Hi, next one for the web shop: a bare frame for a small ducted camera quadcopter on 2.2-inch props (55.9 mm). Customers add their own motors and electronics and fly indoors, outdoors and near people. It ships assembled but empty in a plain carton. Our returns are mostly bits that shook loose or snapped in the post, and people missing the right tool. So nothing may fall off before the camera is in, and one key should fit every screw on the frame.

It has to take four 1104 motors (4 x M2 on a 9 mm circle, up to 1.5 N thrust each, blades about 10 mm above the mounting face), a controller on 25.5 x 25.5 mm M2, and a video unit on the same pattern, 33.5 mm square, 13 mm high, which runs hot. The camera is 20 mm wide with a 23.3 mm barrel and two M2 screws a side, 16 mm apart; it must set anywhere from level to 25 degrees up. Camera and video unit weigh 32 g together. Add two video antennas with 3 mm stems and a battery up to 60 g. People pull out of dives at 50 m/s2 and hit door frames: allow 30 N straight back on a front duct. The rotors never drop below 20,000 rpm in flight, and I want under a tenth of their shake at the camera. Frame under 65 g, and inside 160 x 160 x 65 mm without the battery. It flies from -10 to 45 °C.

We expect 20,000 a year. Retail is about $40, so the boxed frame has to cost us $11 or less. Between our own shop and the usual suppliers we have casting, turning, moulding in plastics and rubber, tube bending, CNC milling, composite cutting, presswork, sheet metal, extrusion, printing, die cutting, anodising and plating, plus catalogue hardware.

The designer's answer:

**What the brief asks of the structure**

Thrust is small: 1.5 N a motor. The cases that shape the frame are a 30 N knock on a front duct, a 50 m/s² pull-out (1.6 N from camera and video unit, 3 N from the battery), and rotor shake at 333 Hz and above (20,000 / 60). Coordinates below start at the frame's centre, with the nose toward -x.

**Design decisions**

1. **Rotor spacing follows the ducts.** A 58 mm bore leaves (58 - 55.9) / 2 = 1.05 mm at the blade tips. With wall and inlet lip each ring is 67 mm outside, so the motors stand 67.8 mm apart fore and aft. Across, I use 73.5 mm. At 67.8 mm there too, the bores would come within 4.9 mm of the centreline, under the tail support, whose sides are at 5.7 mm. The motor diagonal is 100 mm.

2. **A metal plate carries the motors; a plastic guard carries the ducts.** One nylon moulding for both would save a piece. But glass-filled nylon has about a tenth of aluminium's stiffness, so the motor bars would need 2.15 times the thickness, 4.3 mm, in the airflow, and would weigh no less.

3. **The plate is blanked 7075-T6 aluminium, 2 mm thick.** Routed carbon laminate would save about 7 g. The $11 aim decides against it: the sheet is dearer, and every outline and opening has to be routed. Two bars about 4.2 mm wide hold each 12.8 mm motor pad. If the side bar carried the thrust alone, its stress would be 1.5 N x 30.4 mm / 2.8 mm³ = 16 MPa, against a yield near 480 MPa.

4. **The controller sits diagonally.** Square to the frame, its corner holes would be centred 1 mm from the duct walls. Turned 45 degrees, they fall on the plate's spine and cross arm, 18 mm from the centre.

5. **One guard instead of four rings.** Separate rings would pass a knock straight into one motor mount. The one-piece PA6-GF30 guard spreads it over four screwed posts and three aluminium spacers. The side spacers sit in 0.7 mm deep recesses that centre the rings on the motors. Two 1.4 mm gussets run from the front skirt to the wall between the front legs. The deck between the rings is sunk 2.9 mm below their tops, which helps the height limit.

6. **Camera and video unit float together.** Isolating the camera alone leaves little mass on the rubber. At 16 g, half of the pair, on four balls of 1.5 N/mm it would resonate at 97 Hz, and its cable would bridge the gap. I float the whole canopy on five such balls: 7.5 N/mm under about 46.5 g gives √(7500 / 0.0465) / 2π = 64 Hz. At 333 Hz, undamped, 1 / ((333 / 64)² - 1) = 4% gets through. The balls are silicone, which stays soft in the cold. Two stand under the nose, one at each side and one under the tail. The nose pair sits 1.2 mm lower, so that a level camera's barrel passes over their heads.

7. **The video unit hangs from two brackets.** Screwing it to the roof would put screw heads through the roof and leave the customer aligning it blind. Instead it is screwed to the brackets on the bench and goes in with them. Four M2 screws through the canopy's shoulders enter brass inserts, which stand repeated use. The roof has two windows above the unit for cooling.

8. **The hood tilts with the camera.** A fixed hood long enough for a level camera would enter the picture at 25 degrees. The canopy's cheeks have a pivot hole and a curved slot of 16 mm radius. The camera's own four M2 screws pass through hood and cheeks and clamp the angle. The frame ships without those screws, so the hood's legs are sprung into sunk fields, whose front walls also stop the swing at level.

9. **The battery goes underneath.** On the roof it would cover the cooling windows and add 60 g to the rubber. A 10 mm strap passes through two slots in the plate and pulls the pack against four rubber pads. These are 2 mm thick, and the screw heads under the plate stand 1.1 mm proud.

10. **Leads stay out of the ducts.** Motor leads run along the side bars and in along the cross arm. The camera cable runs straight back to the video unit, inside the canopy. Leads that cross from frame to canopy need slack. Two slit sockets grip the antenna stems, and a TPU band round the tail support holds their leads. Two hooks under the tail take a receiver antenna.

**Making, at 20,000 a year**

- Plate: pierced and blanked, then drilled, tumbled and anodised. The motor screw holes leave 0.8 mm to the pad's edge, too little to punch.
- Guard: PA6-GF30, moulded along the duct axes with one gate on each ring's outer flank. The draft also widens the duct outlets.
- Canopy: PA6-GF30, with a slide for each flank. The antenna bores slant away from every mould pull, so they are drilled in a jig.
- Brackets: PA6-GF30. One shape, turned half round, serves both sides.
- Hood: PA6-GF30, from a mould that opens fore and aft, with a slide for each leg.
- Tail band: moulded TPU. Battery pads: die cut from self-adhesive NBR strip.
- Bought: spacers, balls, inserts, strap and 14 M2 screws, all with a 1.5 mm hexagon.

**Assembly and service**

1. Thread the strap through the plate and screw on the three spacers from below.
2. Set the guard on; drive three screws from above and four from below.
3. On the bench, press the inserts into the brackets, screw the brackets into the canopy, stretch on the tail band and push the balls through their eyes.
4. Lower the canopy and push each ball's cone through the deck with a pin.
5. Push the hood over the cheeks and stick on the battery pads.

Seven screws from below free the guard, with spacers and canopy on it, for work on the controller. To fit the video unit, the customer has to take the canopy off, which means working five rubber cones back through their eyes. The balls have no thread that could shake loose, but the web shop has yet to say whether customers can be asked to do this; if not, the canopy needs a joint that opens with the key.

**Check against the brief**

- Mounting patterns: met. Ducts: 1.05 mm nominal tip gap, of which play at screws and spacer seats can take about 0.4 mm; the rings' warp has to be measured. The antenna sockets' grip is to be tested.
- Thrust: met, 16 MPa in the side bar.
- Near people: not shown. The rings surround the blades, but fingers can reach in from above and below; grilles aren't in the model and must be decided on.
- Pull-out: met for the canopy, which moves 46.5 g x 50 m/s² / 7.5 N/mm = 0.31 mm of the 1 mm it has. The strap's grip at 3 N is to be tested.
- 30 N knock: to be tested. If one side spacer passes it all to the plate, the cross arm sees 30 x 18.7 / 15.8 = 36 MPa of sideways bending at the controller hole, with some twist on top. The weak spot is the guard: 30 N upward on a front rim is estimated at 90 MPa near the gussets, against 110 MPa. The flows from the front gates meet near there, and a weld line can halve that strength: move the gates or thicken the gussets before release.
- Shake under a tenth: to be tested; 4% calculated for vertical motion.
- Tilt from 0 to 25 degrees: the slot allows it, but the barrel's fit isn't shown. The cheeks stand about 20 mm apart, so a round 23.3 mm barrel fits only within the openings in their sides, which may have to grow; the camera's drawing must settle it. At level the barrel clears the nose balls' heads by only about 0.1 mm, less than the camera screws' play of (2.3 - 2) / 2 = 0.15 mm in their holes, so it can come to rest on them. It then presses about 0.15 - 0.1 = 0.05 mm into soft silicone, which does not keep it from level. Nor does it let shake past the rubber, because those heads sit in the canopy, as the camera does.
- Size: met, 134.8 x 140.5 mm and about 55 mm high with the hood level, its tallest position.
- Mass under 65 g: met. My own budget was 50.4 g. The pieces add up to about 56 g, and the aluminium plate is the reason.
- One key: met. The order names the 1.5 mm hexagon for each of the 14 screws, because many M2 button and countersunk heads take 1.3 mm. The key isn't among the pieces yet; pack one.
- Heat from the video unit, -10 to 45 °C and the parcel journey: to be tested. Ten screws have locking patches and four form their own tight threads. Before the camera screws go in, only light friction holds the hood's angle.
- $11: not costed; quotes with tooling are needed. The blanked plate, the single guard, the shared bracket and the catalogue hardware serve it.

Still open: only rubber limits the canopy's travel. With the canopy 1 mm down and 1 mm forward, an estimated 0.25 mm remains between its nose and the guard. Its travel in a knock has to be worked out, and a stop added if they touch.

design.py (build123d, millimetres) builds the pieces and their assembly, and ends with product, the parts list, where each made piece names the folder of its shop programs. Its other words: bodies: what moves as one, the first standing still; joins: how the copies of a body hold; joints: a tree, each at 0 in the pose drawn; holds_by: the pair that keeps a setting, or hand, or load; flexible: thin and springy; stops: copies that meet at the end of a range; springs: their two ends; order: each copy with the way it comes from, and how far; show: about six seconds of the product at work; part_of: the larger machine; in_place: wound, tied or threaded where it sits; carries: the load of its use; yearly: how many are made in a year; spec: the ratings, loads, sizes and flows of such a product; tools: tool points with their payload. Part 1 of 2:

FILE: design.py
"""Frame kit of a ducted 2.2-inch camera quadcopter, sold bare: the buyer adds motors, propellers, the controller with its receiver, video unit, camera and battery.

The nose points to -x; the floor touches the battery pads.
"""
from functools import cache
from math import cos, radians, sin, sqrt, tan

from build123d import *


# ---- Rotor seats and levels
MOTOR_DIAGONAL = 100
ROTOR_X = 33.9
ROTOR_Y = sqrt((MOTOR_DIAGONAL / 2) ** 2 - ROTOR_X**2)
ROTORS = [(sx * ROTOR_X, sy * ROTOR_Y) for sx, sy in ((-1, -1), (1, -1), (1, 1), (-1, 1))]
PAD_T, PLATE_T, SPACER_L = 2, 2, 10
REAR_SPACER_L = 8  # leaves room for a boss under the thin deck
PLATE_TOP = PAD_T + PLATE_T
SPACER_TOP, REAR_SPACER_TOP = PLATE_TOP + SPACER_L, PLATE_TOP + REAR_SPACER_L
DRAFT = 0.7
SLOPE = tan(radians(DRAFT))

# ---- M2 screws; those that clamp nylon are run up to 0.06 N m (150 N, 21 MPa), and their locking patch keeps them
M2, M2_PITCH, M2_CLEAR, M2_PILOT = 2, 0.4, 2.2, 1.75
M2_FLOAT = 2.4  # ISO 273 medium: takes up the scatter of the mouldings
SUNK_D, SUNK_RIM, BUTTON_D, BUTTON_H, KEY, KEY_DEPTH = 3.8, 0.1, 3.5, 1.1, 1.5, 0.8  # all take the kit's 1.5 mm key
LEAD_IN = 0.3
WEB_SCREW_L, CANOPY_SCREW_L, SPACER_SCREW_L, POST_SCREW_L = 8, 5, 5, 8
INSERT_D, INSERT_L = 3, 4  # M2 heat-set insert

# ---- Main plate; outlines are corners (x, y, radius) of one side
MOTOR_PAD_D, MOTOR_PCD, MOTOR_BORE = 12.8, 9, 4.3  # seat of a 1104 motor: 4 x M2 on a 9 mm circle
STACK = 25.5  # 25.5 x 25.5 M2 pattern of the controller and of the video unit
BAR_W, LOBE_D, PAD_BLEND = 4.2, 7.4, 3
PLATE_EDGE = [(-37.6, 0), (-37.6, 2.6, 1.3), (-40.6, 2.6, 1.2), (-40.6, 6.2, 1.5), (-36, 7.4, 2), (-37.7, ROTOR_Y), (-ROTOR_X, ROTOR_Y + BAR_W / 2),
              (ROTOR_X, ROTOR_Y + BAR_W / 2), (39.5, ROTOR_Y), (48.6, 10, 3), (47.9, 4.6, 1.5), (46.3, 3.4, 1.5), (46.3, 0)]
FRONT_BAY = [(-31.9, 6.3, 3.5), (-15.4, 6.3, 3), (-3.5, 18.2, 3), (-3.5, ROTOR_Y - BAR_W / 2, 3), (-33.5, ROTOR_Y - BAR_W / 2)]
REAR_BAY = [(44, 10.5, 2), (35.3, 10.5, 2), (29.6, 4.9, 3), (16.6, 4.9, 3), (3.5, 18, 3), (3.5, ROTOR_Y - BAR_W / 2, 3), (35.4, ROTOR_Y - BAR_W / 2)]
VENT_X, VENT_SIZE, VENT_R = 9.7, 6.8, 1.6
STRAP_SLOT_Y, STRAP_SLOT_L, STRAP_SLOT_W, STRAP_SLOT_R = 9.3, 11.4, 2.6, 1.2  # a pair of slots for a 10 mm battery strap
STRAP_W, STRAP_T = 10, 0.9
LEAD_SLOT_X, LEAD_SLOT_W, LEAD_SLOT_L = 38.8, 2.4, 16
BATTERY_PAD_D, BATTERY_PAD_X, BATTERY_PAD_Y = 5, 12.5, 5
SPACER_D, SPACER_CHAMFER = 4, 0.1
KNURL_TEETH, KNURL_PITCH, KNURL_DEPTH, KNURL_MARGIN = 12, 2, 0.12, 1
SIDE_SPACERS, REAR_SPACER = [(0, -ROTOR_Y), (0, ROTOR_Y)], (28.6, 0)
SPACERS = [*SIDE_SPACERS, REAR_SPACER]
POSTS = [(x, side * y) for x, y in ((-34.8, 4.6), (45, 7.3)) for side in (-1, 1)]  # a screw boss behind each of the guard's four legs

# ---- Guard
BORE_R, RING_WALL, RING_R = 29, 2, 33.5
RING_BOTTOM, THROAT_Z, SKIRT_Z, DECK_Z, GUARD_TOP = 11.2, 13.8, 15.2, 15.5, 18.4
LIP = [(BORE_R - 0.03, 15.4, 3.6), (32.3, GUARD_TOP + 0.05, 2)]
RIM_ROUND, DECK_ROUND, DECK_T = 0.6, 0.4, 1.4
WAIST_R = (16, 13.5, 16, 22)  # concave sweeps between the rings: left, tail, right, nose
DECK_ALONG = [(-52, 21), (-50.5, DECK_Z, 1), (45.5, DECK_Z, 9), (52, 21)]
DECK_ACROSS = [(0, 21), (35.4, 21), (31.8, DECK_Z, 3), (0, DECK_Z)]
DECK_UNDERSIDE = [(-53, 16), (-52.8, DECK_Z - DECK_T), (44, DECK_Z - DECK_T), (48.5, 16)]
DECK_W = 68
HATCH_L, HATCH_W, HATCH_RIM_R, HATCH_R = 41.2, 42, 31.4, 3
COAMING_T, COAMING_W, NOSE_WALL = 1.6, 33, (-41, 1.6, 14)  # walls under the deck: round the hatch, and between the front legs (x, thickness, width)
APRON_T = 1.2
APRON = [(18, 16), (14.6, 15, 2), (11.8, 12.4, 3)]
FRONT_LEG = [(-47, 12), (-47, RING_BOTTOM), (-41.6, RING_BOTTOM, 3), (-41.1, PLATE_TOP), (-32.5, PLATE_TOP), (-32.2, RING_BOTTOM, 2.5), (-28, RING_BOTTOM), (-28, 12)]
REAR_LEG = [(36, 12), (36, RING_BOTTOM), (42, RING_BOTTOM, 4), (42.5, PLATE_TOP), (47.3, PLATE_TOP), (47.8, RING_BOTTOM, 4), (53, RING_BOTTOM), (53, 12)]
LEG_CHANNELS, LEG_CHANNEL_W, LEG_CHANNEL_Y, LEG_BACK = (-38.7, -35.7), 2, 6.9, 1.4
NOSE_WINDOW, NOSE_WINDOW_DEPTH = [(-40.4, 6.8, 0.4), (-37.6, 6.8, 0.4), (-37.6, 5, 0.4), (-31.4, 5, 0.8)], 1.6  # in the deck, under the camera
POST_D, POST_HOLE_DEPTH = 4.2, 7.5
RIB_T, RIB_Y, WELL_D = 1, 2, 10  # ribs under the deck, and a well round each nose ball that carries the ring's wall past it
GUSSET, GUSSET_T = [(-53, DECK_Z - 1), (-53, 13), (-40.6, 5.5), (-40.6, DECK_Z - 1)], 1.4  # two webs carry a knock on the front rings past the wells to the legs
SPACER_BRIDGE, SPACER_BOSS_D = (8, 6.4), 5.2  # a bridge from duct to duct over each side spacer, a boss over the rear one
SPACER_SEAT_D, SPACER_SEAT_DEPTH = SPACER_D + 0.2, 0.7  # the side spacers centre the rings on the motor pads
WEB_SCREWS = [*[(x, y, GUARD_TOP) for x, y in SIDE_SPACERS], (*REAR_SPACER, DECK_Z)]
WEB_MARK, WEB_MARK_DEPTH = [(0, 43.4, 0.9), (5.9, 54, 0.8), (-5.9, 54, 0.8)], 0.4
WEB_POCKET, WEB_T = [(0, 40.5, 1.6), (8, 55.2, 1.2), (-8, 55.2, 1.2)], 1.7

BALL_D, BALL_H, BALL_NECK_D, BALL_FLANGE_D, BALL_FLANGE_T, BALL_BORE = 6.6, 4.8, 3.8, 6.1, 1, 2.2
BALL_SEAT_D, BALL_WALL, BALL_GRIP = 4.8, 0.6, 0.1  # the necks are squeezed by BALL_GRIP in their eyes
BARB_D, BARB_LAND, BARB_L, BARB_TIP_D = 5.4, 0.4, 2.6, 2.6  # the lower end is a cone, which a pin in the blind bore pushes through both eyes
BARB_PLAY = 0.15  # round a nose ball's barb in its well
NOSE_BALL, SIDE_BALL_Y, TAIL_BALL_X = (-46.8, 6), 25, 34.4
NOSE_DROP, NOSE_DIMPLE_D = 1.2, 6.8  # the nose balls stand in dimples, so that a level camera's 23.3 mm barrel passes over their heads
NOSE_SEAT_Z = DECK_Z - NOSE_DROP
NOSE_BALLS = [(NOSE_BALL[0], side * NOSE_BALL[1], NOSE_SEAT_Z) for side in (-1, 1)]
SIDE_BALLS, TAIL_BALL = [(0, side * SIDE_BALL_Y, DECK_Z) for side in (-1, 1)], (TAIL_BALL_X, 0, DECK_Z)
BALLS = [*NOSE_BALLS, *SIDE_BALLS, TAIL_BALL]
EYE_Z, EYE_T, EYE_SLIT, EYE_LEAD_IN = DECK_Z + BALL_H, DECK_T, 0.8, 0.35
EYE_TOP = EYE_Z + EYE_T
FLOAT = (-1, 0.5)  # travel of the canopy on the balls

# ---- Canopy
CAMERA_W, CAMERA_PLAY, BAY_DRAFT, CHEEK_Y, FIELD_Y = 20, 0.3, 0.5, 13, 11.5  # bay of a 20 mm camera; the play is that at the upper screws
CAMERA_HOLE_D, PROFILE_Y = 2.3, 10  # the side profile has its sizes at PROFILE_Y, and is drafted for the mould's slides
SHOULDER_Y, SIDE_T = 18.2, 1.2
VIDEO_W, VIDEO_PLAY, VIDEO_R = 33.5, 0.2, 2  # room for a 33.5 mm square video unit
PIVOT_X, PIVOT_Z, CAMERA_PITCH, TILT = -38.6, 24.8, 16, 25
CHEEK_BOTTOM, CHEEK_END, TAIL_X = 19.6, -27, 54.3
ROOF = [(-38, 44.9), (-22, 45.9), (-5, 44.8), (13.3, 41.7), (32.8, 35.8), (TAIL_X, 25.4)]
CEILING = [(-28, 43), (-15, 43.3), (-3, 42.6), (8, 39.9), (20, 36.7), (32, 33), (42, 29.3), (55, 22.9)]
NOSE_TOP, NOSE_TIP = (-46.9, 43.9, 3.8), (-54.9, 26, 3)
LEG_TOP, LEG_SLANT = (12.6, 33.3), 0.54
LEG_FOOT = (LEG_TOP[0] - (LEG_TOP[1] - 22.7) * LEG_SLANT, 22.7)
LEG_EDGE = [(-LEG_TOP[0], LEG_TOP[1], 9), (-LEG_FOOT[0], LEG_FOOT[1]), LEG_FOOT, (*LEG_TOP, 7)]
SOCKET_SILL = [(19.5, 33.6, 5), (31, 32.8, 10)]
# Hook for the T antenna's 1.13 mm wire: a round pocket behind a flared throat
HOOK_POCKET, HOOK_POCKET_D, HOOK_THROAT = (42.1, 26.9), 1.9, 1.1
HOOK_LIPS = [(42.9, HOOK_POCKET[1] + side * HOOK_THROAT / 2) for side in (-1, 1)]
HOOK = [(39.9, 29.3, 1.2), (39.9, 24.7, 1.8), (43.8, 24.7, 0.7), (43.8, 26.1, 0.3), HOOK_LIPS[0], *[(HOOK_POCKET[0], z) for _, z in HOOK_LIPS], HOOK_LIPS[1]]
HEM = [NOSE_TOP, NOSE_TIP, (-48.6, CHEEK_BOTTOM, 1.5), (-30.8, CHEEK_BOTTOM, 3.5), (-24.4, 33.3, 6), *LEG_EDGE, *SOCKET_SILL, *HOOK, (44.7, 27.7, 2), (TAIL_X, 22.3)]
CANOPY_PLAN = [(-56, CHEEK_Y), (-18.6, CHEEK_Y, 3), (-14.6, SHOULDER_Y, 3), (14.8, SHOULDER_Y, 3), (19.8, 13.2, 3), (34, 12.4, 65), (53.9, 4.4, 1), (TAIL_X + 0.2, 0, 20)]
ROOM_PLAN = [(CHEEK_END, 10.4), (-24, 10.4, 5), (-18, 11.9, 3), (-14.1, SHOULDER_Y - SIDE_T, 2), (14.3, SHOULDER_Y - SIDE_T, 2), (19.3, 12.1, 4), (33.8, 10.7, 64), (53, 3.6)]
SHUT_LEAN = 3  # the room's front end leans so, because the mould's halves shut on each other there
# Shoulder scoop: station, the roof's edge (y, z), width and drop of its bevel, run of the hollow's upper slope
SCOOP = [(-50, 10.7, 43.6, 2.8, 2.2, 1), (-44, 10.7, 44.3, 2.8, 2.2, 1), (-38, 10.7, 44.9, 2.8, 2.2, 1), (-32, 10.8, 45.4, 2.7, 2.1, 1), (-26, 11.2, 45.8, 2.3, 1.6, 1),
         (-20, 11, 45.9, 1.9, 1.2, 1.2), (-14, 9.4, 45.6, 1.6, 1, 1.9), (-8, 7.7, 45.1, 1.5, 0.9, 2.6), (-2, 6.6, 44.4, 1.4, 0.8, 2.9), (4, 6.3, 43.5, 1.3, 0.7, 2.8),
         (10, 7.3, 42.4, 1.2, 0.6, 2.4), (16, 10.1, 41.1, 1.1, 0.4, 1.7), (22, 15, 40.2, 1, 0.2, 1)]
LEDGE_Z, SCOOP_WALL = 39.8, (0.7, 1.4)
NOSE_BEVEL, NOSE_INNER_BEVEL = (3.2, 1), (2.4, 0.9)  # width, depth
ROOF_ROUND, EDGE_ROUND = 0.4, 0.3
BROW_X, BROW_R = -20.6, 4.5
BROW_DISH = [(45.1, -17.2, 7.6, 2), (46.3, -14.7, 11.4, 4.5)]  # level, rear end, half width, corner radius
LOOP = [(-44.1, 42.6, 1.1), (-51.7, 25.2, 2.5), (-49.3, 22.2, 1.5), (-46.5, 22.2, 1.2), (-39.8, 32.5, 3.5)]
FIELD = [(-42.2, 43.3, 1.8), (-38.6, 32.2, 4), (-45.2, 22.1, 2), (-32.4, 22.1, 3.5), (-26.2, 36.8, 3), (-31, 44.2, 4)]  # its walls stop the hood
FIELD_TAPER, SEAT_DEPTH, SEAT_PLAY = 16, 0.6, 0.25  # pivot seat of the hood
MID_HOLE_D, MID_HOLE_R, MID_HOLE_ANGLE = 1.7, 8.5, 22
LEG_WINDOW = [(-8.3, 33, 1.8), (-2.7, 23.2, 1.5), (1.2, 23.2, 1.5), (8.7, 33, 1.8)]
LEAD_NOTCH, LEAD_NOTCH_W = (8.2, 24.3), 1.3
BRACKET_SCREW_X, BRACKET_SCREW_Z = 5.35, 35.7
FOOT_BEND_R, FOOT_R, FOOT_RAKE = 1, 3.9, 27
FOOT_PLAN = [(8.6, 15), (2.75, SIDE_BALL_Y + FOOT_R, 3.6)]
NOSE_EYE, NOSE_EYE_RIM = [(-48.4, 10.5), (-50.8, 8, 2.5), (-50.8, 2.1, 3.2), (-42.8, 2.1, 3.2), (-42.6, 10.5)], 0.4
NOSE_EYE_TOP = EYE_TOP - NOSE_DROP + NOSE_EYE_RIM
NOSE_EYE_RELIEF = (1.1, 0.9)  # length and height of a bevel under each lug, which floats clear of the guard's nose rim
# Roof windows: outline of the opening, a point (x, z) and the fall of the bevel's lower edge, the bevel's lean
FRONT_WINDOW, FRONT_WINDOW_BEVEL = [(-13.3, 6.1, 2.4), (1.6, 4.1, 2.4)], ((-13.3, 44.3), 6, 42)
TAIL_WINDOW, TAIL_WINDOW_BEVEL = [(5.7, 4.4, 3.2), (43, 4.4, 30), (51.2, 3.6, 3.2)], ((5, 42), 17.4, 29)
HANGER_Y, HANGER_R = 5.7, 2
HANGER = [(29.1, EYE_Z), (37.6, EYE_Z), (37.8, 32), (25, 37), (23, 37), (28.9, 33.6, 4)]
SOCKET_MOUTH, SOCKET_SPLAY, SOCKET_RISE = (30.6, 15.5, 37.7), 26, 37
SOCKET_D, SOCKET_L, SOCKET_SLIT, SOCKET_SLIT_L = 4.8, 12, 1, 9  # the slit lies underneath
SOCKET_GRIP_D, SOCKET_GRIP_L, SOCKET_MOUTH_D, SOCKET_CLEAR_D = 2.9, 2, 3.4, 3.2  # only the free, springy end grips the 3 mm antenna stem
SOCKET_ROUND, SOCKET_TAPER, SOCKET_BLEND, SOCKET_FREE_L = 0.35, 1.5, 0.8, 4.2
SOCKET_PAD, SOCKET_PAD_Y = [(20.5, 31), (29.5, 31), (29.5, 35), (20.5, 37.5)], (10.1, 12.4)  # wall thickened where the bore comes out

# ---- Video unit bracket
BRACKET_Z, BRACKET_T, BRACKET_IN, BRACKET_BOSS_D, BRACKET_BOSS_Y = 32.6, 1.2, 7.8, 5.2, 10.8
BRACKET_TOP = BRACKET_Z + BRACKET_T
BRACKET_OUT = SHOULDER_Y - SIDE_T - (BRACKET_SCREW_Z - EYE_TOP) * SLOPE
BRACKET_PLAN = [(12.7, BRACKET_IN, 1), (15.5, 12.2, 1), (15.5, 14.2, 1), (13, BRACKET_OUT - 0.1, 1)]
GUIDE_T, GUIDE_Y, GUIDE_PLAY = 0.9, 14.8, 0.05  # two ribs inside each shoulder fit between the bosses, and stop on the shelf
COMB_X, COMB_T, COMB_TOP, COMB_SLOTS, COMB_SLOT_W = (-11.8, 10.4), 1.2, 37.9, (-5.6, -1.7), 1

# ---- Tail band
BAND_Z, BAND_H, BAND_T = 24.4, 4.2, 1.2
BAND_GROOVE, BAND_GRIP, BAND_PLAY = 0.3, 0.2, 0.2  # stretched into a groove in each wall of the hanger
BAND_SEAT_Y = HANGER_Y + (BAND_Z - EYE_Z) * SLOPE - BAND_GROOVE
BAND_RIBS, BAND_RIB_PITCH, BAND_RIB_D = 9, 0.9, 0.6
BAND_LUG, BAND_LUG_RIBS = (2.3, 0.9), 3

# ---- Camera hood, upright, about its pivot
HOOD_Y, HOOD_LEG_T, HOOD_T, HOOD_EYE_R, HOOD_ROOF_END = 14.5, 1.2, 1.3, 2.1, 2.1
HOOD_SHOULDER_Z, HOOD_SHOULDER_Y, HOOD_RAKE, HOOD_KNEE, HOOD_ROUND = 25.8, 11, 0.2, 2.8, 0.5
HOOD_CREST = [(-21, 22.4, 4.5, 4.9), (-11, 26.9, 5.3, 6.5), (-1, 29.7, 6.1, 7.5), (9, 31.2, 6.7, 8.1)]  # station, top, half width at the top and at the shoulder
HOOD_CREST_SIDE = [(-19.6, 23.8), (-16.4, 20.4), (5.4, 24.4), (7.4, 27, 0.6), (6.8, 28.1), (-2.5, 31.1), (-19.6, 31.1)]
HOOD_LEG = [(-1.9, 0.9), (1.1, 7.6, 3), (-3.7, 18.1, 4), (-9.3, 22.2), (-15, 21), (-15, 28), (3.7, 28), (1.8, 23.3), (2.4, 16, 15), (5.6, 7.9, 3), (1.95, -0.8)]
HOOD_PLAN = [(-15, 5.2), (-10.5, 11), (-7.5, 16), (8, 16)]
HOOD_WINDOW, HOOD_WINDOW_HALF = [(-16, 25.5), (-11.7, 25.65), (-11.7, 24), (-6.3, 24), (-6.3, 27.9), (-3.9, 29.3), (-3.9, 30), (-16, 30)], (2.7, 4.3)
PIVOT_BOSS_D, SLOT_BOSS_D, PIVOT_GRIP, SLOT_GRIP = 4, 4.5, 0.4, 0.2  # each leg is sprung by so much at its two bosses
BOSS_RAMP = (0.6, 0.45)  # height and length of the ramp under each boss's end, which rides up the cheek's bevel
HOOD_BOSSES = [(0, FIELD_Y - SEAT_DEPTH - PIVOT_GRIP), (CAMERA_PITCH, FIELD_Y - SLOT_GRIP)]  # height, inner end


# ---- Sketch helpers
def outline(corners, plane=Plane.XY):
    """A closed outline through corners (x, y) or (x, y, radius)."""
    if sum(a[0] * b[1] - a[1] * b[0] for a, b in zip(corners, corners[1:] + corners[:1])) < 0:
        corners = corners[::-1]
    with BuildSketch(plane) as sketch:
        with BuildLine():
            radii = [corner[2] if len(corner) > 2 else 0 for corner in corners]
            if any(radii):
                FilletPolyline(*[corner[:2] for corner in corners], radius=radii, close=True)
            else:
                Polyline(*corners, close=True)
        make_face()
    return sketch.sketch


def both_y(corners):
    """One side's corners and their mirror image across y = 0."""
    return [c for c in corners if c[1] or len(c) > 2] + [(c[0], -c[1], *c[2:]) for c in reversed(corners) if c[1]]


def both_x(corners):
    """One side's corners and their mirror image across x = 0."""
    return [c for c in corners if c[0]] + [(-c[0], *c[1:]) for c in reversed(corners) if c[0]]


def inset(corners, by):
    """The inner corners of a path that is moved to its left."""
    points = [Vector(*c[:2]) for c in corners]
    lefts = [(b - a).normalized().rotate(Axis.Z, 90) for a, b in zip(points, points[1:])]
    return [p + (a + b) * (by / (1 + a.dot(b))) for p, a, b in zip(points[1:], lefts, lefts[1:])]


def on_side(corners, side):
    return [(c[0], side * c[1], *c[2:]) for c in corners]


def level(z):
    return Plane.XY.offset(z)


def flank(y):
    """The plane at y, drawn in x and z."""
    return Plane.XZ.offset(-y)


def station(x):
    """The plane at x, drawn in y and z."""
    return Plane.YZ.offset(x)


def drafted_across(sketch, true_at, reach):
    """A side profile carried to both sides and narrowing outward; it has its drawn sizes at y = true_at."""
    with BuildPart() as body:
        with BuildSketch(flank(0)):
            add(flank(0).to_local_coords(sketch))
            offset(amount=true_at * SLOPE, kind=Kind.INTERSECTION)
        extrude(amount=reach, both=True, taper=DRAFT)
    return body.part


def creases(builder, where, least=10):
    """The edges that break by more than least degrees, and whose middle passes where."""
    sides = {}
    for face in builder.faces():
        for edge in face.edges():
            sides.setdefault(edge, []).append(face)
    return [e for e, (a, *b) in sides.items() if b and where(e @ 0.5) and a.normal_at(e @ 0.5).get_angle(b[0].normal_at(e @ 0.5)) > least]


UP, DOWN, ACROSS, AFT = Vector(0, 0, 1), Vector(0, 0, -1), Vector(0, 1, 0), Vector(1, 0, 0)
STANDING, HANGING = (Align.CENTER, Align.CENTER, Align.MIN), (Align.CENTER, Align.CENTER, Align.MAX)


# ---- Main plate
def motor_holes():
    return [(x + MOTOR_PCD / 2 * cos(radians(a)), y + MOTOR_PCD / 2 * sin(radians(a))) for x, y in ROTORS for a in (45, 135, 225, 315)]


def controller_holes():
    reach = STACK / sqrt(2)
    return [(reach, 0), (0, reach), (-reach, 0), (0, -reach)]


@cache
def plate_outline():
    """Spine, cross arm, bars and motor pads, with the bays, vents and slots cut out of them."""
    with BuildSketch() as sketch:
        add(outline(both_y(PLATE_EDGE)))
        for bay in (FRONT_BAY, REAR_BAY):
            for side in (-1, 1):
                add(outline(on_side(bay, side)), mode=Mode.SUBTRACT)
        for centres, diameter in ((ROTORS, MOTOR_PAD_D), (SIDE_SPACERS, LOBE_D)):
            with Locations(*centres):
                Circle(diameter / 2)
            fillet([v for v in sketch.vertices() if any(abs((Vector(v) - Vector(c)).length - diameter / 2) < 1e-4 for c in centres) and is_corner(sketch, v)], PAD_BLEND)
        with GridLocations(2 * VENT_X, 0, 2, 1):
            RectangleRounded(VENT_SIZE, VENT_SIZE, VENT_R, rotation=45, mode=Mode.SUBTRACT)
        with GridLocations(0, 2 * STRAP_SLOT_Y, 1, 2):
            RectangleRounded(STRAP_SLOT_L, STRAP_SLOT_W, STRAP_SLOT_R, mode=Mode.SUBTRACT)
        with Locations((LEAD_SLOT_X, 0)):
            SlotOverall(LEAD_SLOT_L, LEAD_SLOT_W, rotation=90, mode=Mode.SUBTRACT)
    return sketch.sketch


def is_corner(sketch, vertex):
    """True where a straight edge meets an arc."""
    return {e.geom_type for e in sketch.edges() if e.distance_to(vertex) < 1e-5} == {GeomType.LINE, GeomType.CIRCLE}


def make_plate():
    with BuildPart() as plate:
        extrude(plate_outline(), PLATE_T, dir=UP)
        with Locations(*ROTORS):
            Hole(MOTOR_BORE / 2)
        with Locations(*motor_holes(), *controller_holes()):
            Hole(M2_CLEAR / 2)
        with Locations(*SPACERS, *POSTS):
            Hole(M2_FLOAT / 2)
    return plate.part


def make_battery_pad():
    with BuildPart() as pad:
        with BuildSketch():
            Circle(BATTERY_PAD_D / 2)
        extrude(amount=PAD_T)
    return pad.part


def make_strap():
    """Hook-and-loop tape: it crosses the plate, goes down through both slots and laps on itself under the pack."""
    half, gap = STRAP_SLOT_Y - STRAP_SLOT_W / 2 + 0.3, 0.05
    with BuildPart() as strap:
        with BuildSketch(station(0)):
            add(outline([(half + STRAP_T, PLATE_T + STRAP_T, 1), (-half - STRAP_T, PLATE_T + STRAP_T, 1), (-half - STRAP_T, -gap - 2 * STRAP_T, 1.8),
                         (half - 2, -gap - 2 * STRAP_T), (half - 2, -gap - STRAP_T), (half + STRAP_T, -gap - STRAP_T, 1)]))
            add(outline(both_x([(half, -gap, 0.3), (half, PLATE_T, 0.3)])), mode=Mode.SUBTRACT)
        extrude(amount=STRAP_W / 2, both=True)
    return strap.part


def make_spacer(length):
    """Round M2 standoff, tapped right through, with a diamond knurl between its plain ends."""
    rows = round(2 * (length - 2 * KNURL_MARGIN) / KNURL_PITCH)
    with BuildPart() as spacer:
        for row in range(rows + 1):
            with BuildSketch(level(KNURL_MARGIN + row * KNURL_PITCH / 2)):
                Polygon(*[Vector(SPACER_D / 2 - KNURL_DEPTH * ((k + row) % 2) - 0.01, 0).rotate(Axis.Z, 180 * k / KNURL_TEETH) for k in range(2 * KNURL_TEETH)], align=None)
        loft(ruled=True)
        collar = [(0, 0), (SPACER_D / 2 - SPACER_CHAMFER, 0), (SPACER_D / 2, SPACER_CHAMFER), (SPACER_D / 2, KNURL_MARGIN), (0, KNURL_MARGIN)]
        for end in (collar, [(r, length - z) for r, z in collar]):
            revolve(outline(end, Plane.XZ), Axis.Z)
        Hole(M2 / 2)
    return spacer.part


# ---- Guard
def guard_outline(z, inset=0):
    """Four rings, and a concave sweep between each two."""
    centres, waists = [Vector(*c) for c in ROTORS], []
    for a, b, r in zip(centres, centres[1:] + centres[:1], WAIST_R):
        middle = (a + b) / 2
        waists.append(middle + middle.normalized() * sqrt((RING_R + r) ** 2 - ((b - a).length / 2) ** 2))
    rim = lambda centre, toward: centre + (toward - centre).normalized() * (RING_R - inset)
    with BuildSketch(level(z)) as sketch:
        with BuildLine():
            for k, (centre, waist, r) in enumerate(zip(centres, waists, WAIST_R)):
                ThreePointArc(rim(centre, waists[k - 1]), rim(centre, centre * 2), rim(centre, waist))
                ThreePointArc(rim(centre, waist), waist - waist.normalized() * (r + inset), rim(centres[(k + 1) % 4], waist))
        make_face()
    return sketch.sketch


def duct_air():
    """What the air passes: a rounded inlet lip, the throat, and a slowly widening outlet."""
    with BuildPart() as air:
        revolve(outline([(0, 0), (BORE_R + THROAT_Z * SLOPE, 0), *LIP, (RING_R, GUARD_TOP + 0.1), (0, GUARD_TOP + 1)], Plane.XZ), Axis.Z)
    return air.part


def ring_walls(bottom):
    """The outside of the four duct walls, from the skirt down to bottom."""
    top_r = BORE_R + RING_WALL
    with BuildPart() as walls:
        with Locations(*[(x, y, bottom) for x, y in ROTORS]):
            Cone(top_r - (SKIRT_Z + 0.1 - bottom) * SLOPE, top_r, SKIRT_Z + 0.1 - bottom, align=STANDING)
    return walls.part


def guard_legs():
    """Four tongues of the duct walls that reach down to the plate."""
    with BuildPart() as legs:
        for leg in (FRONT_LEG, REAR_LEG):
            extrude(outline(leg, flank(0)), 20, both=True)
        add(ring_walls(PLATE_TOP - 1), mode=Mode.INTERSECT)
    return legs.part


def guard_apron():
    """The deeper skirt between the front rings."""
    bottom = min(c[1] for c in APRON) - 1
    with BuildPart() as apron:
        extrude(guard_outline(SKIRT_Z), SKIRT_Z - bottom, dir=DOWN, taper=DRAFT)
        extrude(guard_outline(bottom, APRON_T), SKIRT_Z - bottom + 1, dir=UP, taper=DRAFT, mode=Mode.SUBTRACT)
        extrude(outline(both_x(APRON), station(-ROTOR_X)), RING_R + 1, dir=-AFT, mode=Mode.INTERSECT)
    return apron.part


def guard_gussets():
    """From the apron, along the inner side of each nose ball's well, down to the wall between the front legs."""
    section = [(RIB_Y + way * (GUSSET_T / 2 - (SKIRT_Z - z) * SLOPE), z) for way, z in ((-1, SKIRT_Z), (1, SKIRT_Z), (1, PLATE_TOP), (-1, PLATE_TOP))]
    with BuildPart() as gussets:
        for side in (-1, 1):
            extrude(outline([(side * y, z) for y, z in section], station(0)), ROTOR_X + RING_R, dir=-AFT)
        extrude(outline(GUSSET, flank(0)), RIB_Y + GUSSET_T, both=True, mode=Mode.INTERSECT)
    return gussets.part


def deck_hollow():
    """The sunk deck under the canopy, with a ramp up to the rims on each side."""
    with BuildPart() as hollow:
        extrude(outline(DECK_ALONG, flank(0)), DECK_W, both=True)
        extrude(outline(both_x(DECK_ACROSS), station(0)), DECK_W, both=True, mode=Mode.INTERSECT)
    return hollow.part


def hatch_outline():
    with BuildSketch(level(RING_BOTTOM - 1)) as hatch:
        Rectangle(HATCH_L, HATCH_W)
        with Locations(*ROTORS):
            Circle(HATCH_RIM_R, mode=Mode.SUBTRACT)
        fillet(hatch.vertices(), HATCH_R)
    return hatch.sketch


def countersink():
    """Seat and clearance hole of an M2 countersunk screw whose head lies flush at z = 0."""
    with BuildPart() as seat:
        revolve(outline([(0, 0.5), (SUNK_D / 2 + 0.05, 0.5), (SUNK_D / 2 + 0.05, 0.05 - SUNK_RIM), (M2_CLEAR / 2, -SUNK_RIM - (SUNK_D - M2_CLEAR) / 2), (M2_CLEAR / 2, -5), (0, -5)], Plane.XZ), Axis.Z)
    return seat.part


def pilot_hole(depth):
    """Drafted, cored hole with a lead-in for an M2 thread-forming screw, from z = 0 upward."""
    with BuildPart() as hole:
        revolve(outline([(0, -0.2), (M2_PILOT / 2 + LEAD_IN + 0.2, -0.2), (M2_PILOT / 2, LEAD_IN), (M2_PILOT / 2 - depth * SLOPE, depth), (0, depth)], Plane.XZ), Axis.Z)
    return hole.part


def ball_eye():
    """The hole for a ball's neck, from z = 0 downward, with a lead-in for its cone."""
    r = BALL_NECK_D / 2
    with BuildPart() as eye:
        revolve(outline([(0, 0.1), (r + EYE_LEAD_IN + 0.1, 0.1), (r, -EYE_LEAD_IN), (r, -EYE_T - 0.1), (0, -EYE_T - 0.1)], Plane.XZ), Axis.Z)
    return eye.part


@cache
def make_guard():
    with BuildPart() as guard:
        extrude(guard_outline(SKIRT_Z), GUARD_TOP - SKIRT_Z, dir=UP, taper=2)
        fillet(guard.edges().group_by(Axis.Z)[-1], RIM_ROUND)
        add(guard_apron())
        extrude(outline(DECK_UNDERSIDE, flank(0)), DECK_W / 2, both=True)
        add(ring_walls(RING_BOTTOM))
        add(guard_legs())
        with BuildSketch(level(SKIRT_Z)):
            Rectangle(HATCH_L + 2 * COAMING_T, COAMING_W)
        extrude(amount=RING_BOTTOM - SKIRT_Z, taper=DRAFT)
        with BuildSketch(level(SKIRT_Z)):
            with Locations((NOSE_WALL[0], 0)):
                Rectangle(*NOSE_WALL[1:], align=(Align.MIN, Align.CENTER))
        extrude(amount=PLATE_TOP - SKIRT_Z, taper=DRAFT)
        with Locations(*[(x, y, PLATE_TOP) for x, y in POSTS]):
            Cone(POST_D / 2, POST_D / 2 + (SKIRT_Z - PLATE_TOP) * SLOPE, SKIRT_Z - PLATE_TOP, align=STANDING)
        with BuildSketch(level(SKIRT_Z)):
            sill = NOSE_WINDOW[-1][0]
            with Locations((sill, 0)):
                Rectangle(RIB_T, 2 * LEG_CHANNEL_Y, align=(Align.MIN, Align.CENTER))
            with Locations((sill, -RIB_Y), (sill, RIB_Y)):
                Rectangle(-sill - HATCH_L / 2, RIB_T, align=(Align.MIN, Align.CENTER))
            with Locations(*[ball[:2] for ball in NOSE_BALLS]):
                Circle(WELL_D / 2)
        extrude(amount=RING_BOTTOM - SKIRT_Z, taper=DRAFT)
        with BuildSketch(level(PLATE_TOP)):
            with Locations(*[(sum(LEG_CHANNELS) / 2, side * LEG_CHANNEL_Y) for side in (-1, 1)]):
                Rectangle(LEG_CHANNELS[1] - LEG_CHANNELS[0] + LEG_CHANNEL_W + 2 * RIB_T, 2 * LEG_BACK)
        extrude(amount=SKIRT_Z - PLATE_TOP, taper=-DRAFT)
        # Seats of the spacers
        with BuildSketch(level(SKIRT_Z)):
            with Locations(*SIDE_SPACERS):
                Rectangle(*SPACER_BRIDGE)
        extrude(amount=SPACER_TOP - SPACER_SEAT_DEPTH - SKIRT_Z, taper=DRAFT)
        with Locations(*[(x, y, SPACER_TOP - SPACER_SEAT_DEPTH) for x, y in SIDE_SPACERS]):
            Cone(SPACER_SEAT_D / 2 + LEAD_IN, SPACER_SEAT_D / 2, SPACER_SEAT_DEPTH, align=STANDING, mode=Mode.SUBTRACT)
        with BuildSketch(level(SKIRT_Z)):
            with Locations(REAR_SPACER):
                Circle(SPACER_BOSS_D / 2)
                Rectangle(REAR_SPACER[0] - HATCH_L / 2, RIB_T, align=(Align.MAX, Align.CENTER))
        extrude(amount=REAR_SPACER_TOP - SKIRT_Z, taper=DRAFT)
        with Locations(*ROTORS):
            add(duct_air(), mode=Mode.SUBTRACT)
        add(deck_hollow(), mode=Mode.SUBTRACT)
        fillet(guard.edges(Select.NEW), DECK_ROUND)
        extrude(hatch_outline(), GUARD_TOP - RING_BOTTOM, dir=UP, taper=DRAFT, mode=Mode.SUBTRACT)
        fillet(guard.edges(Select.NEW).group_by(Axis.Z)[-1], DECK_ROUND)
        fillet(creases(guard, lambda p: abs(p.Z - SKIRT_Z) < 0.001 and min((p - Vector(*c, p.Z)).length for c in ROTORS) < BORE_R + RING_WALL + 0.1), RIM_ROUND)
        for side in (-1, 1):
            for x in LEG_CHANNELS:
                channel = [(x + dx * LEG_CHANNEL_W / 2, side * (LEG_CHANNEL_Y + dy)) for dx, dy in ((-1, 0), (1, 0), (1, 4), (-1, 4))]
                extrude(outline(channel, level(PLATE_TOP)), RING_BOTTOM - PLATE_TOP, dir=UP, taper=DRAFT, mode=Mode.SUBTRACT)
            extrude(outline(on_side(WEB_MARK, side), level(GUARD_TOP)), WEB_MARK_DEPTH, dir=DOWN, taper=45, mode=Mode.SUBTRACT)
            extrude(outline(on_side(WEB_POCKET, side), level(SKIRT_Z)), GUARD_TOP - WEB_T - SKIRT_Z, dir=UP, taper=3, mode=Mode.SUBTRACT)
        with Locations(*WEB_SCREWS):
            add(countersink(), mode=Mode.SUBTRACT)
        with Locations(*[(x, y, PLATE_TOP) for x, y in POSTS]):
            add(pilot_hole(POST_HOLE_DEPTH), mode=Mode.SUBTRACT)
        extrude(outline(both_y(NOSE_WINDOW), level(DECK_Z)), NOSE_WINDOW_DEPTH, dir=DOWN, taper=2, mode=Mode.SUBTRACT)
        add(guard_gussets())
        # Eyes for the balls
        with Locations(*NOSE_BALLS):
            Cone(BALL_SEAT_D / 2 + 0.3, NOSE_DIMPLE_D / 2, NOSE_DROP + 0.1, align=STANDING, mode=Mode.SUBTRACT)
        with Locations(*[(x, y, z - DECK_T) for x, y, z in NOSE_BALLS]):
            depth = NOSE_SEAT_Z - DECK_T - RING_BOTTOM + 0.5
            Cone(BARB_D / 2 + BARB_PLAY + depth * SLOPE, BARB_D / 2 + BARB_PLAY, depth, align=HANGING, mode=Mode.SUBTRACT)
        with Locations(*BALLS):
            add(ball_eye(), mode=Mode.SUBTRACT)
    return guard.part


# ---- Bought damping ball, about the middle of its belly
def make_ball():
    seat, neck, neck_r, bore = BALL_H / 2, BALL_H / 2 + EYE_T - BALL_GRIP, (BALL_NECK_D + BALL_GRIP) / 2, BALL_BORE / 2
    top, tip, hollow = seat + EYE_T + BALL_FLANGE_T, -neck - BARB_L, seat - 0.1
    with BuildPart() as ball:
        with BuildSketch(Plane.XZ) as section:
            with BuildLine():
                belly = ThreePointArc((BALL_SEAT_D / 2, -seat), (BALL_D / 2, 0), (BALL_SEAT_D / 2, seat))
                inside = ThreePointArc((bore, -hollow), (BALL_D / 2 - BALL_WALL, 0), (bore, hollow))
                Polyline(belly @ 1, (neck_r, seat), (neck_r, neck), (BALL_FLANGE_D / 2, neck), (BALL_FLANGE_D / 2, top), (bore, top), inside @ 1)
                Polyline(belly @ 0, (neck_r, -seat), (neck_r, -neck), (BARB_D / 2, -neck), (BARB_D / 2, -neck - BARB_LAND), (BARB_TIP_D / 2, tip), (0, tip), (0, tip + BARB_L / 2), (bore, tip + BARB_L / 2), inside @ 0)
            make_face()
            fillet(section.vertices().group_by(Axis.X)[-1], 0.25)
        revolve(axis=Axis.Z)
    return ball.part


# ---- Canopy
def canopy_side(y):
    """The canopy's section at y: roof line, nose, arches, leg, hook and tail."""
    less = (abs(y) - PROFILE_Y) * SLOPE
    first, *hem, last = inset([ROOF[1], ROOF[0], *HEM, ROOF[-1], ROOF[-2]], less)
    with BuildSketch(flank(y)) as sketch:
        with BuildLine():
            FilletPolyline(first, *hem, last, radius=[c[2] if len(c) > 2 else 0 for c in HEM])
            Spline(first, *[(x, z - less) for x, z in ROOF[1:-1]], last)
        make_face()
    return sketch.sketch


def scoop(side, inward=0, down=0):
    """The air over one shoulder: a bevel along the roof's edge, then a hollow that runs out on the ledge."""
    with BuildPart() as air:
        for x, y, z, width, drop, run in SCOOP:
            at = lambda across, high: (side * (across - inward), high - down)
            with BuildSketch(station(x)):
                with BuildLine():
                    hollow = Bezier(at(y + width, z - drop), at(y + width + run, LEDGE_Z + 0.1), at(SHOULDER_Y + 1.5, LEDGE_Z))
                    Polyline(hollow @ 1, at(SHOULDER_Y + 1.5, 50), at(y - width, 50), at(y - width, z + drop), hollow @ 0)
                make_face()
        loft()
    return air.part


def room_walls(outward=0):
    """The inner faces of the side walls, drafted for the core; their front end leans further."""
    front = lambda z: CHEEK_END + 0.3 - outward - (CEILING[0][1] - z) * tan(radians(SHUT_LEAN))
    plan = lambda z, grow: both_y([(front(z) if x == CHEEK_END else x + grow * x / 20, y + grow, *r) for x, y, *r in ROOM_PLAN])
    with BuildPart() as walls:
        loft([outline(plan(z, outward - (z - EYE_TOP) * SLOPE), level(z)) for z in (CHEEK_BOTTOM - 1, 50)], ruled=True)
    return walls.part


@cache
def canopy_room(outward=0):
    """The room under the roof."""
    with BuildPart() as room:
        with BuildSketch(flank(0)):
            with BuildLine():
                ceiling = Spline(*[(x, z + outward) for x, z in CEILING])
                Polyline(ceiling @ 1, (CEILING[-1][0], 0), (CEILING[0][0], 0), ceiling @ 0)
            make_face()
        extrude(amount=SHOULDER_Y + 1, both=True)
        add(room_walls(outward), mode=Mode.INTERSECT)
        for side in (-1, 1):
            add(scoop(side, SCOOP_WALL[0] - outward, SCOOP_WALL[1] - outward), mode=Mode.SUBTRACT)
    return room.part


def camera_bay(outward=0):
    """Between the cheeks, open above, and drafted for the cavity from the pivot up."""
    half = lambda z: (CAMERA_W + CAMERA_PLAY) / 2 + (z - PIVOT_Z - CAMERA_PITCH) * tan(radians(BAY_DRAFT)) + outward
    with BuildPart() as bay:
        extrude(outline(both_x([(half(PIVOT_Z), 10), (half(PIVOT_Z), PIVOT_Z), (half(50), 50)]), station(CHEEK_END + 0.4)), 45, dir=-AFT)
    return bay.part


def nose_bevel(side, face_y, wide, deep):
    """The air at one edge of a cheek's nose; deep is negative on the inner face."""
    tip, top = Vector(NOSE_TIP[0], 0, NOSE_TIP[1]), Vector(NOSE_TOP[0], 0, NOSE_TOP[1])
    section = on_side([(-wide / 2, face_y - 1.5 * deep), (2 * wide, face_y + deep), (-wide / 2, face_y + deep)], side)
    with BuildPart() as air:
        extrude(outline(section, Plane(tip, x_dir=ACROSS.cross(top - tip), z_dir=top - tip).offset(-3)), 28, dir=(top - tip).normalized())
    return air.part


def inner_bevel(side, outward=0):
    return nose_bevel(side, CAMERA_W / 2 + outward, NOSE_INNER_BEVEL[0], -NOSE_INNER_BEVEL[1])


def video_bay(outward=0):
    """Under the brackets; it clips the inside of each arch."""
    width = VIDEO_W + VIDEO_PLAY + 2 * outward
    with BuildPart() as bay:
        with BuildSketch(level(BRACKET_Z + VIDEO_PLAY + outward)):
            RectangleRounded(width, width, VIDEO_R)
        extrude(amount=-2)
    return bay.part


def window_bevel(corners, bevel):
    (x, z), fall, lean = bevel
    plane = Plane((x, 0, z), x_dir=(cos(radians(fall)), 0, -sin(radians(fall))), z_dir=(sin(radians(fall)), 0, cos(radians(fall))))
    along = lambda grow: [((cx - x) / cos(radians(fall)) + grow * ((k == len(corners) - 1) - (k == 0)), y + grow, r + grow) for k, (cx, y, r) in enumerate(corners)]
    with BuildPart() as air:
        extrude(outline(both_y(along(3 * tan(radians(lean)))), plane.offset(3)), -3.6, taper=lean)
    return air.part


def tail_opening(outward=0):
    """The long roof window, carried down between the hanger's walls to its floor."""
    grow = lambda by: [(x + by * ((k == len(TAIL_WINDOW) - 1) - (k == 0)), y + by, r + by) for k, (x, y, r) in enumerate(TAIL_WINDOW)]
    with BuildPart() as opening:
        loft([outline(both_y(grow(outward + (z - EYE_TOP) * SLOPE)), level(z)) for z in (EYE_TOP, 50)], ruled=True)
    return opening.part


def socket_plane(side):
    """The mouth of an antenna socket; z points along the antenna, x down toward the slit."""
    way = Vector(cos(radians(SOCKET_RISE)) * cos(radians(SOCKET_SPLAY)), side * cos(radians(SOCKET_RISE)) * sin(radians(SOCKET_SPLAY)), sin(radians(SOCKET_RISE)))
    return Plane((SOCKET_MOUTH[0], side * SOCKET_MOUTH[1], SOCKET_MOUTH[2]), x_dir=DOWN - way * DOWN.dot(way), z_dir=way)


def under_sockets(lift=0):
    """The air below the hem at the sockets' roots."""
    (x0, z0, _), (x1, z1, _) = SOCKET_SILL
    fall = (z0 - z1) / (x1 - x0)
    sill = lambda x, y: (x, z0 - (x - x0) * fall + (abs(y) - PROFILE_Y) * SLOPE * sqrt(1 + fall**2) + lift)
    with BuildPart() as air:
        loft([outline([(x0 - 1, EYE_Z), (x1, EYE_Z), sill(x1, y), sill(x0 - 1, y)], flank(y)) for y in (-SIDE_BALL_Y, 0, SIDE_BALL_Y)], ruled=True)
    return air.part


def antenna_sockets(ahead, behind):
    """The outside of both sockets, between two distances from their mouths."""
    radius = lambda depth: SOCKET_D / 2 + depth * tan(radians(SOCKET_TAPER))
    with BuildPart() as sockets:
        for mouth in map(socket_plane, (-1, 1)):
            section = [(0, ahead), (radius(-ahead), ahead, SOCKET_ROUND), (radius(behind), -behind), (0, -behind)]
            revolve(outline(section, Plane(mouth.origin, x_dir=mouth.x_dir, z_dir=-mouth.y_dir)), Axis(mouth.origin, mouth.z_dir))
    return sockets.part


def socket_pads():
    with BuildPart() as pads:
        for side in (-1, 1):
            extrude(outline(SOCKET_PAD, flank(side * SOCKET_PAD_Y[0])), SOCKET_PAD_Y[1] - SOCKET_PAD_Y[0], dir=ACROSS * side)
        add(under_sockets(), mode=Mode.SUBTRACT)
    return pads.part


def socket_bore():
    """From the mouth inward: a lead-in, the short land that grips, and the clear bore."""
    grip, clear, mouth = SOCKET_GRIP_D / 2, SOCKET_CLEAR_D / 2, SOCKET_MOUTH_D / 2
    section = [(0, 0), (mouth, 0), (grip, grip - mouth), (grip, -SOCKET_GRIP_L), (clear, -SOCKET_GRIP_L - (clear - grip) * tan(radians(31))), (clear, -SOCKET_L), (0, -SOCKET_L)]
    with BuildPart() as bore:
        revolve(outline(section, Plane.XZ), Axis.Z)
    return bore.part


def bracket_guides():
    """The ribs inside the right shoulder."""
    x, height = BRACKET_SCREW_X - BRACKET_BOSS_D / 2 - GUIDE_PLAY - GUIDE_T / 2, LEDGE_Z - SCOOP_WALL[1] / 2 - BRACKET_TOP
    with BuildPart() as guides:
        with BuildSketch(level(BRACKET_TOP + height)):
            with Locations((-x, GUIDE_Y), (x, GUIDE_Y)):
                Rectangle(GUIDE_T, SHOULDER_Y - SIDE_T / 2 - GUIDE_Y, align=(Align.CENTER, Align.MIN))
        extrude(amount=-height, taper=DRAFT)
    return guides.part

def canopy_foot():
    """The right leg's foot: it bends outward and tapers to a slit eye."""
    inner, tip, top = SHOULDER_Y - SIDE_T, SIDE_BALL_Y + FOOT_R + 0.5, LEG_FOOT[1] + 0.3
    section = [(inner - (top - EYE_TOP) * SLOPE, top), (inner + EYE_T * SLOPE, EYE_Z, FOOT_BEND_R + SIDE_T), (tip, EYE_Z), (tip, EYE_TOP), (SHOULDER_Y, EYE_TOP + (tip - SHOULDER_Y) * SLOPE, FOOT_BEND_R), (SHOULDER_Y, top)]
    with BuildPart() as foot:
        extrude(outline(section, station(0)), LEG_TOP[0], both=True)
        extrude(outline(both_x(FOOT_PLAN), level(EYE_Z - 1)), 6, dir=UP, mode=Mode.INTERSECT)
        vee = outline(both_x([(x - (inner - PROFILE_Y) * SLOPE, z) for x, z in (LEG_TOP, (LEG_FOOT[0] - 12 * LEG_SLANT, LEG_FOOT[1] - 12))]), flank(inner - 0.1))
        extrude(vee, 15, dir=ACROSS.rotate(Axis.X, FOOT_RAKE), mode=Mode.INTERSECT)
    return foot.part


def nose_eye(side):
    """A dished lug inside the cheek."""
    (run, rise), front, bottom = NOSE_EYE_RELIEF, min(c[0] for c in NOSE_EYE), EYE_Z - NOSE_DROP
    with BuildPart() as eye:
        extrude(outline(on_side(NOSE_EYE, side), level(NOSE_EYE_TOP)), EYE_T + NOSE_EYE_RIM, dir=DOWN, taper=DRAFT)
        with Locations((NOSE_BALL[0], side * NOSE_BALL[1], NOSE_EYE_TOP)):
            Cone(BALL_FLANGE_D / 2 + 0.1, BALL_FLANGE_D / 2 + 0.2, NOSE_EYE_RIM, align=HANGING, mode=Mode.SUBTRACT)
        extrude(outline([(front - run, bottom + 2 * rise), (front - run, bottom - rise), (front + 2 * run, bottom - rise)], flank(0)), CHEEK_Y, both=True, mode=Mode.SUBTRACT)
    return eye.part


def canopy_hanger():
    """The U that hangs from the tail and carries the rear ball."""
    with BuildPart() as hanger:
        extrude(outline(both_x([(HANGER_Y, EYE_Z, HANGER_R), (HANGER_Y + 20 * SLOPE, EYE_Z + 20)]), station(20)), 20, dir=AFT)
        extrude(outline(HANGER, flank(0)), HANGER_Y + 1, both=True, mode=Mode.INTERSECT)
        with Locations(*[(TAIL_BALL_X, side * (BAND_SEAT_Y + 1), BAND_Z + BAND_H / 2) for side in (-1, 1)]):
            Box(20, 2, BAND_H + BAND_PLAY, mode=Mode.SUBTRACT)
    return hanger.part


def about_pivot(radius, angle):
    return PIVOT_X + radius * sin(radians(angle)), PIVOT_Z + radius * cos(radians(angle))


@cache
def canopy_moulding():
    """The canopy as it leaves the mould."""
    with BuildPart() as canopy:
        # Shell
        extrude(outline(both_y(CANOPY_PLAN), level(CHEEK_BOTTOM - 1)), 30, dir=UP)
        add(antenna_sockets(SOCKET_FREE_L, SOCKET_L + 6))
        fillet(creases(canopy, lambda p: p.X > LEG_TOP[0] and EYE_TOP < p.Z < SOCKET_MOUTH[2] and abs(p.Y) < SOCKET_MOUTH[1]), SOCKET_BLEND)
        loft([canopy_side(y) for y in (-SIDE_BALL_Y, 0, SIDE_BALL_Y)], ruled=True, mode=Mode.INTERSECT)
        roof = canopy.faces().filter_by(lambda face: face.normal_at().Z > 0.9).sort_by(SortBy.AREA)[-2:]
        fillet(creases(canopy, lambda p: any(half.distance_to(p) < 0.001 for half in roof)), ROOF_ROUND)
        for side in (-1, 1):
            add(scoop(side), mode=Mode.SUBTRACT)
        fillet(creases(canopy, lambda p: p.Z > LEDGE_Z - 0.3 and abs(p.Y) > CHEEK_Y + 0.1 and p.X < SOCKET_SILL[0][0] - 0.5, least=40), EDGE_ROUND)
        with Locations(*[socket_plane(side).offset(-SOCKET_ROUND - 0.05).location for side in (-1, 1)]):
            Cylinder(SOCKET_D / 2 + 0.2, SOCKET_FREE_L + 1, align=STANDING, mode=Mode.SUBTRACT)
        add(antenna_sockets(0, SOCKET_FREE_L))
        add(canopy_room(), mode=Mode.SUBTRACT)
        add(socket_pads())
        add(camera_bay(), mode=Mode.SUBTRACT)
        add(video_bay(), mode=Mode.SUBTRACT)
        extrude(outline(both_y([(CHEEK_END - 1, CAMERA_W / 2), (BROW_X, CAMERA_W / 2, BROW_R)]), level(LEDGE_Z + 7)), 7, dir=DOWN, taper=DRAFT, mode=Mode.SUBTRACT)
        loft([outline(both_y([(CHEEK_END - 8, half), (end, half, r)]), level(z)) for z, end, half, r in BROW_DISH], ruled=True, mode=Mode.SUBTRACT)
        # Hanger and roof windows
        add(canopy_hanger())
        add(tail_opening(), mode=Mode.SUBTRACT)
        extrude(outline(both_y(FRONT_WINDOW), level(LEDGE_Z + 7)), 7, dir=DOWN, taper=DRAFT, mode=Mode.SUBTRACT)
        for corners, bevel in ((FRONT_WINDOW, FRONT_WINDOW_BEVEL), (TAIL_WINDOW, TAIL_WINDOW_BEVEL)):
            add(window_bevel(corners, bevel), mode=Mode.SUBTRACT)
        for side in (-1, 1):
            inward = ACROSS * -side
            # Cheek: bevelled nose, sunk field, pivot seat
            add(nose_bevel(side, CHEEK_Y, *NOSE_BEVEL), mode=Mode.SUBTRACT)
            add(inner_bevel(side), mode=Mode.SUBTRACT)
            extrude(outline(FIELD, flank(side * CHEEK_Y)), CHEEK_Y - FIELD_Y, dir=inward, taper=FIELD_TAPER, mode=Mode.SUBTRACT)
            with BuildSketch(flank(side * CHEEK_Y)):
                add(outline(LOOP))
                offset(amount=EDGE_ROUND)
            extrude(amount=2 * EDGE_ROUND, dir=inward, taper=45, mode=Mode.SUBTRACT)
            with BuildSketch(flank(side * CHEEK_Y)):
                with Locations((PIVOT_X, PIVOT_Z)):
                    Circle((PIVOT_BOSS_D + SEAT_PLAY) / 2)
            extrude(amount=CHEEK_Y - FIELD_Y + SEAT_DEPTH, dir=inward, taper=DRAFT, mode=Mode.SUBTRACT)
            # Through the cheek: loop, camera holes and slot; the hook's pocket
            with BuildSketch(flank(side * CHEEK_Y)):
                add(outline(LOOP))
                with Locations((PIVOT_X, PIVOT_Z)):
                    Circle(CAMERA_HOLE_D / 2)
                with Locations(about_pivot(MID_HOLE_R, MID_HOLE_ANGLE)):
                    Circle(MID_HOLE_D / 2)
                with BuildLine(mode=Mode.PRIVATE) as track:
                    CenterArc((PIVOT_X, PIVOT_Z), CAMERA_PITCH, 90 - TILT, TILT)
                SlotArc(track.wire(), CAMERA_HOLE_D)
                with Locations(HOOK_POCKET):
                    Circle(HOOK_POCKET_D / 2)
            extrude(amount=CHEEK_Y / 2, dir=inward, taper=DRAFT, mode=Mode.SUBTRACT)
            # Nose eye, foot, and the bracket's guides
            add(nose_eye(side))
            add([canopy_foot(), bracket_guides()], rotation=(0, 0, 90 - 90 * side))
            # Through the leg: window, lead notch, bracket screws
            with BuildSketch(flank(side * SHOULDER_Y)):
                add(outline(LEG_WINDOW))
                with Locations(LEAD_NOTCH):
                    SlotOverall(3 * LEAD_NOTCH_W, LEAD_NOTCH_W)
            extrude(amount=2 * SIDE_T, dir=inward, taper=DRAFT, mode=Mode.SUBTRACT)
            with Locations(*[Plane((x, side * SHOULDER_Y, BRACKET_SCREW_Z), z_dir=-inward).location for x in (-BRACKET_SCREW_X, BRACKET_SCREW_X)]):
                add(countersink(), mode=Mode.SUBTRACT)
            # Slit under the antenna socket
            extrude(outline(both_y([(0, 0.2 * SOCKET_SLIT), (SOCKET_D * 0.7, 0.9 * SOCKET_SLIT)]), socket_plane(side)), -SOCKET_SLIT_L, mode=Mode.SUBTRACT)
        rims = [outline(LEG_WINDOW, flank(SHOULDER_Y)), outline(FIELD, flank(CHEEK_Y))]
        fillet(creases(canopy, lambda p: any(rim.distance_to((p.X, abs(p.Y), p.Z)) < 0.001 for rim in rims)), EDGE_ROUND)
        # Eyes for the balls; all but the tail's are slit, and those in the feet, which the mould's slides cover, have no lead-in
        with Locations(*[(x, y, z + BALL_H + EYE_T) for x, y, z in (*NOSE_BALLS, TAIL_BALL)]):
            add(ball_eye(), mode=Mode.SUBTRACT)
        with Locations(*[(x, y, EYE_Z) for x, y, _ in SIDE_BALLS]):
            Cylinder(BALL_NECK_D / 2, 2 * EYE_T, align=STANDING, mode=Mode.SUBTRACT)
        with BuildSketch(level(EYE_TOP + 1)):
            with Locations((NOSE_BALL[0], 0)):
                Rectangle(EYE_SLIT, 2 * NOSE_BALL[1])
            with GridLocations(0, 2 * (SIDE_BALL_Y + FOOT_R), 1, 2):
                Rectangle(EYE_SLIT, 2 * FOOT_R)
        extrude(amount=-EYE_T - NOSE_DROP - 2, mode=Mode.SUBTRACT)
    return canopy.part


@cache
def make_canopy():
    with BuildPart() as canopy:
        add(canopy_moulding())
        with Locations(*[socket_plane(side).location for side in (-1, 1)]):
            add(socket_bore(), mode=Mode.SUBTRACT)
    return canopy.part


@cache
def make_bracket():
    """For the right shoulder; turned half round it serves the left. The video unit is screwed to the pair on the bench and goes into the canopy with them; an 11 x 17 receiver can lie on it between the combs."""
    bosses, radius = (-BRACKET_SCREW_X, BRACKET_SCREW_X), BRACKET_BOSS_D / 2
    with BuildPart(mode=Mode.PRIVATE) as boss:
        with BuildSketch(flank(BRACKET_OUT)):
            with BuildLine():
                crown = CenterArc((0, BRACKET_SCREW_Z), radius, DRAFT, 180 - 2 * DRAFT)
                foot = radius + (BRACKET_SCREW_Z - BRACKET_TOP) * SLOPE
                Polyline(crown @ 1, (-foot, BRACKET_TOP), (-foot + 0.05, BRACKET_Z), (foot - 0.05, BRACKET_Z), (foot, BRACKET_TOP), crown @ 0)
            make_face()
        extrude(amount=BRACKET_OUT - BRACKET_BOSS_Y, dir=-ACROSS)
        split(bisect_by=Plane((0, BRACKET_BOSS_Y, BRACKET_TOP), z_dir=ACROSS.rotate(Axis.X, -DRAFT)))
    with BuildPart() as bracket:
        extrude(outline(both_x(BRACKET_PLAN), level(BRACKET_TOP)), BRACKET_T, dir=DOWN, taper=DRAFT)
        comb = [(COMB_X[0], BRACKET_IN), (COMB_X[1], BRACKET_IN), (COMB_X[1], BRACKET_IN + COMB_T), (COMB_X[0], BRACKET_IN + COMB_T)]
        extrude(outline(comb, level(BRACKET_TOP)), COMB_TOP - BRACKET_TOP, dir=UP, taper=DRAFT)
        with BuildSketch(level(COMB_TOP)):
            with Locations(*[(x, BRACKET_IN) for x in COMB_SLOTS]):
                Rectangle(COMB_SLOT_W, 2 * COMB_T + 0.2)
        extrude(amount=-2, taper=2, mode=Mode.SUBTRACT)
        with Locations(*[(x, 0) for x in bosses]):
            add(boss.part)
        with Locations(*[Plane((x, BRACKET_OUT, BRACKET_SCREW_Z), z_dir=ACROSS).location for x in bosses]):
            CounterSinkHole(INSERT_D / 2, INSERT_D / 2 + LEAD_IN, INSERT_L + 1, 60)
        with Locations(*[(x, STACK / 2, BRACKET_TOP) for x in (-STACK / 2, STACK / 2)]):
            Cone(M2_FLOAT / 2 + BRACKET_T * SLOPE, M2_FLOAT / 2, BRACKET_T, align=HANGING, mode=Mode.SUBTRACT)
    return bracket.part


def make_insert():
    with BuildPart() as insert:
        Cylinder(INSERT_D / 2, INSERT_L, align=HANGING)
        Hole(M2 / 2)
    return insert.part


def make_band():
    """Stretched round the hanger; the antenna leads are tucked in behind it, clear of the ducts."""
    front, rear, half = HANGER[0][0] + BAND_GRIP, HANGER[1][0] - BAND_GRIP, BAND_SEAT_Y - BAND_GRIP
    with BuildPart() as band:
        with BuildSketch():
            add(outline(both_y([(front - BAND_T, half + BAND_T, 0.5), (rear + BAND_T, half + BAND_T, 0.5)])))
            with Locations(((front + rear + BAND_LUG[0] - BAND_T) / 2 + 0.3, 0)):
                with GridLocations(BAND_RIB_PITCH, 2 * (half + BAND_T - BAND_RIB_D / 4), BAND_RIBS, 2):
                    Circle(BAND_RIB_D / 2)
            with Locations((front - BAND_T + BAND_LUG[0] / 2, 0)):
                RectangleRounded(BAND_LUG[0], 2 * (half + BAND_T + BAND_LUG[1]), 0.4)
            add(outline(both_y([(front, half), (rear, half)])), mode=Mode.SUBTRACT)
        extrude(amount=BAND_H)
        with BuildSketch(station(front - BAND_T)):
            with Locations((0, BAND_H / 2)):
                with GridLocations(2 * (half + BAND_T + BAND_LUG[1] + BAND_RIB_D / 4), BAND_RIB_PITCH, 2, BAND_LUG_RIBS + 1):
                    Circle(BAND_RIB_D / 2)
        extrude(amount=BAND_LUG[0], mode=Mode.SUBTRACT)
    return band.part


# ---- Camera hood
def hood_crest(wall=0):
    """The raised middle of the hood; with wall, the room under it."""
    with BuildPart() as crest:
        for x, top, top_half, half in HOOD_CREST:
            shoulder = HOOD_SHOULDER_Z + HOOD_RAKE * x
            add(outline(both_x([(top_half - 0.7 * wall, top - wall, HOOD_ROUND), (half - 0.8 * wall, shoulder - wall), (half - 0.8 * wall, shoulder - 4)]), station(x)))
        loft()
    return crest.part
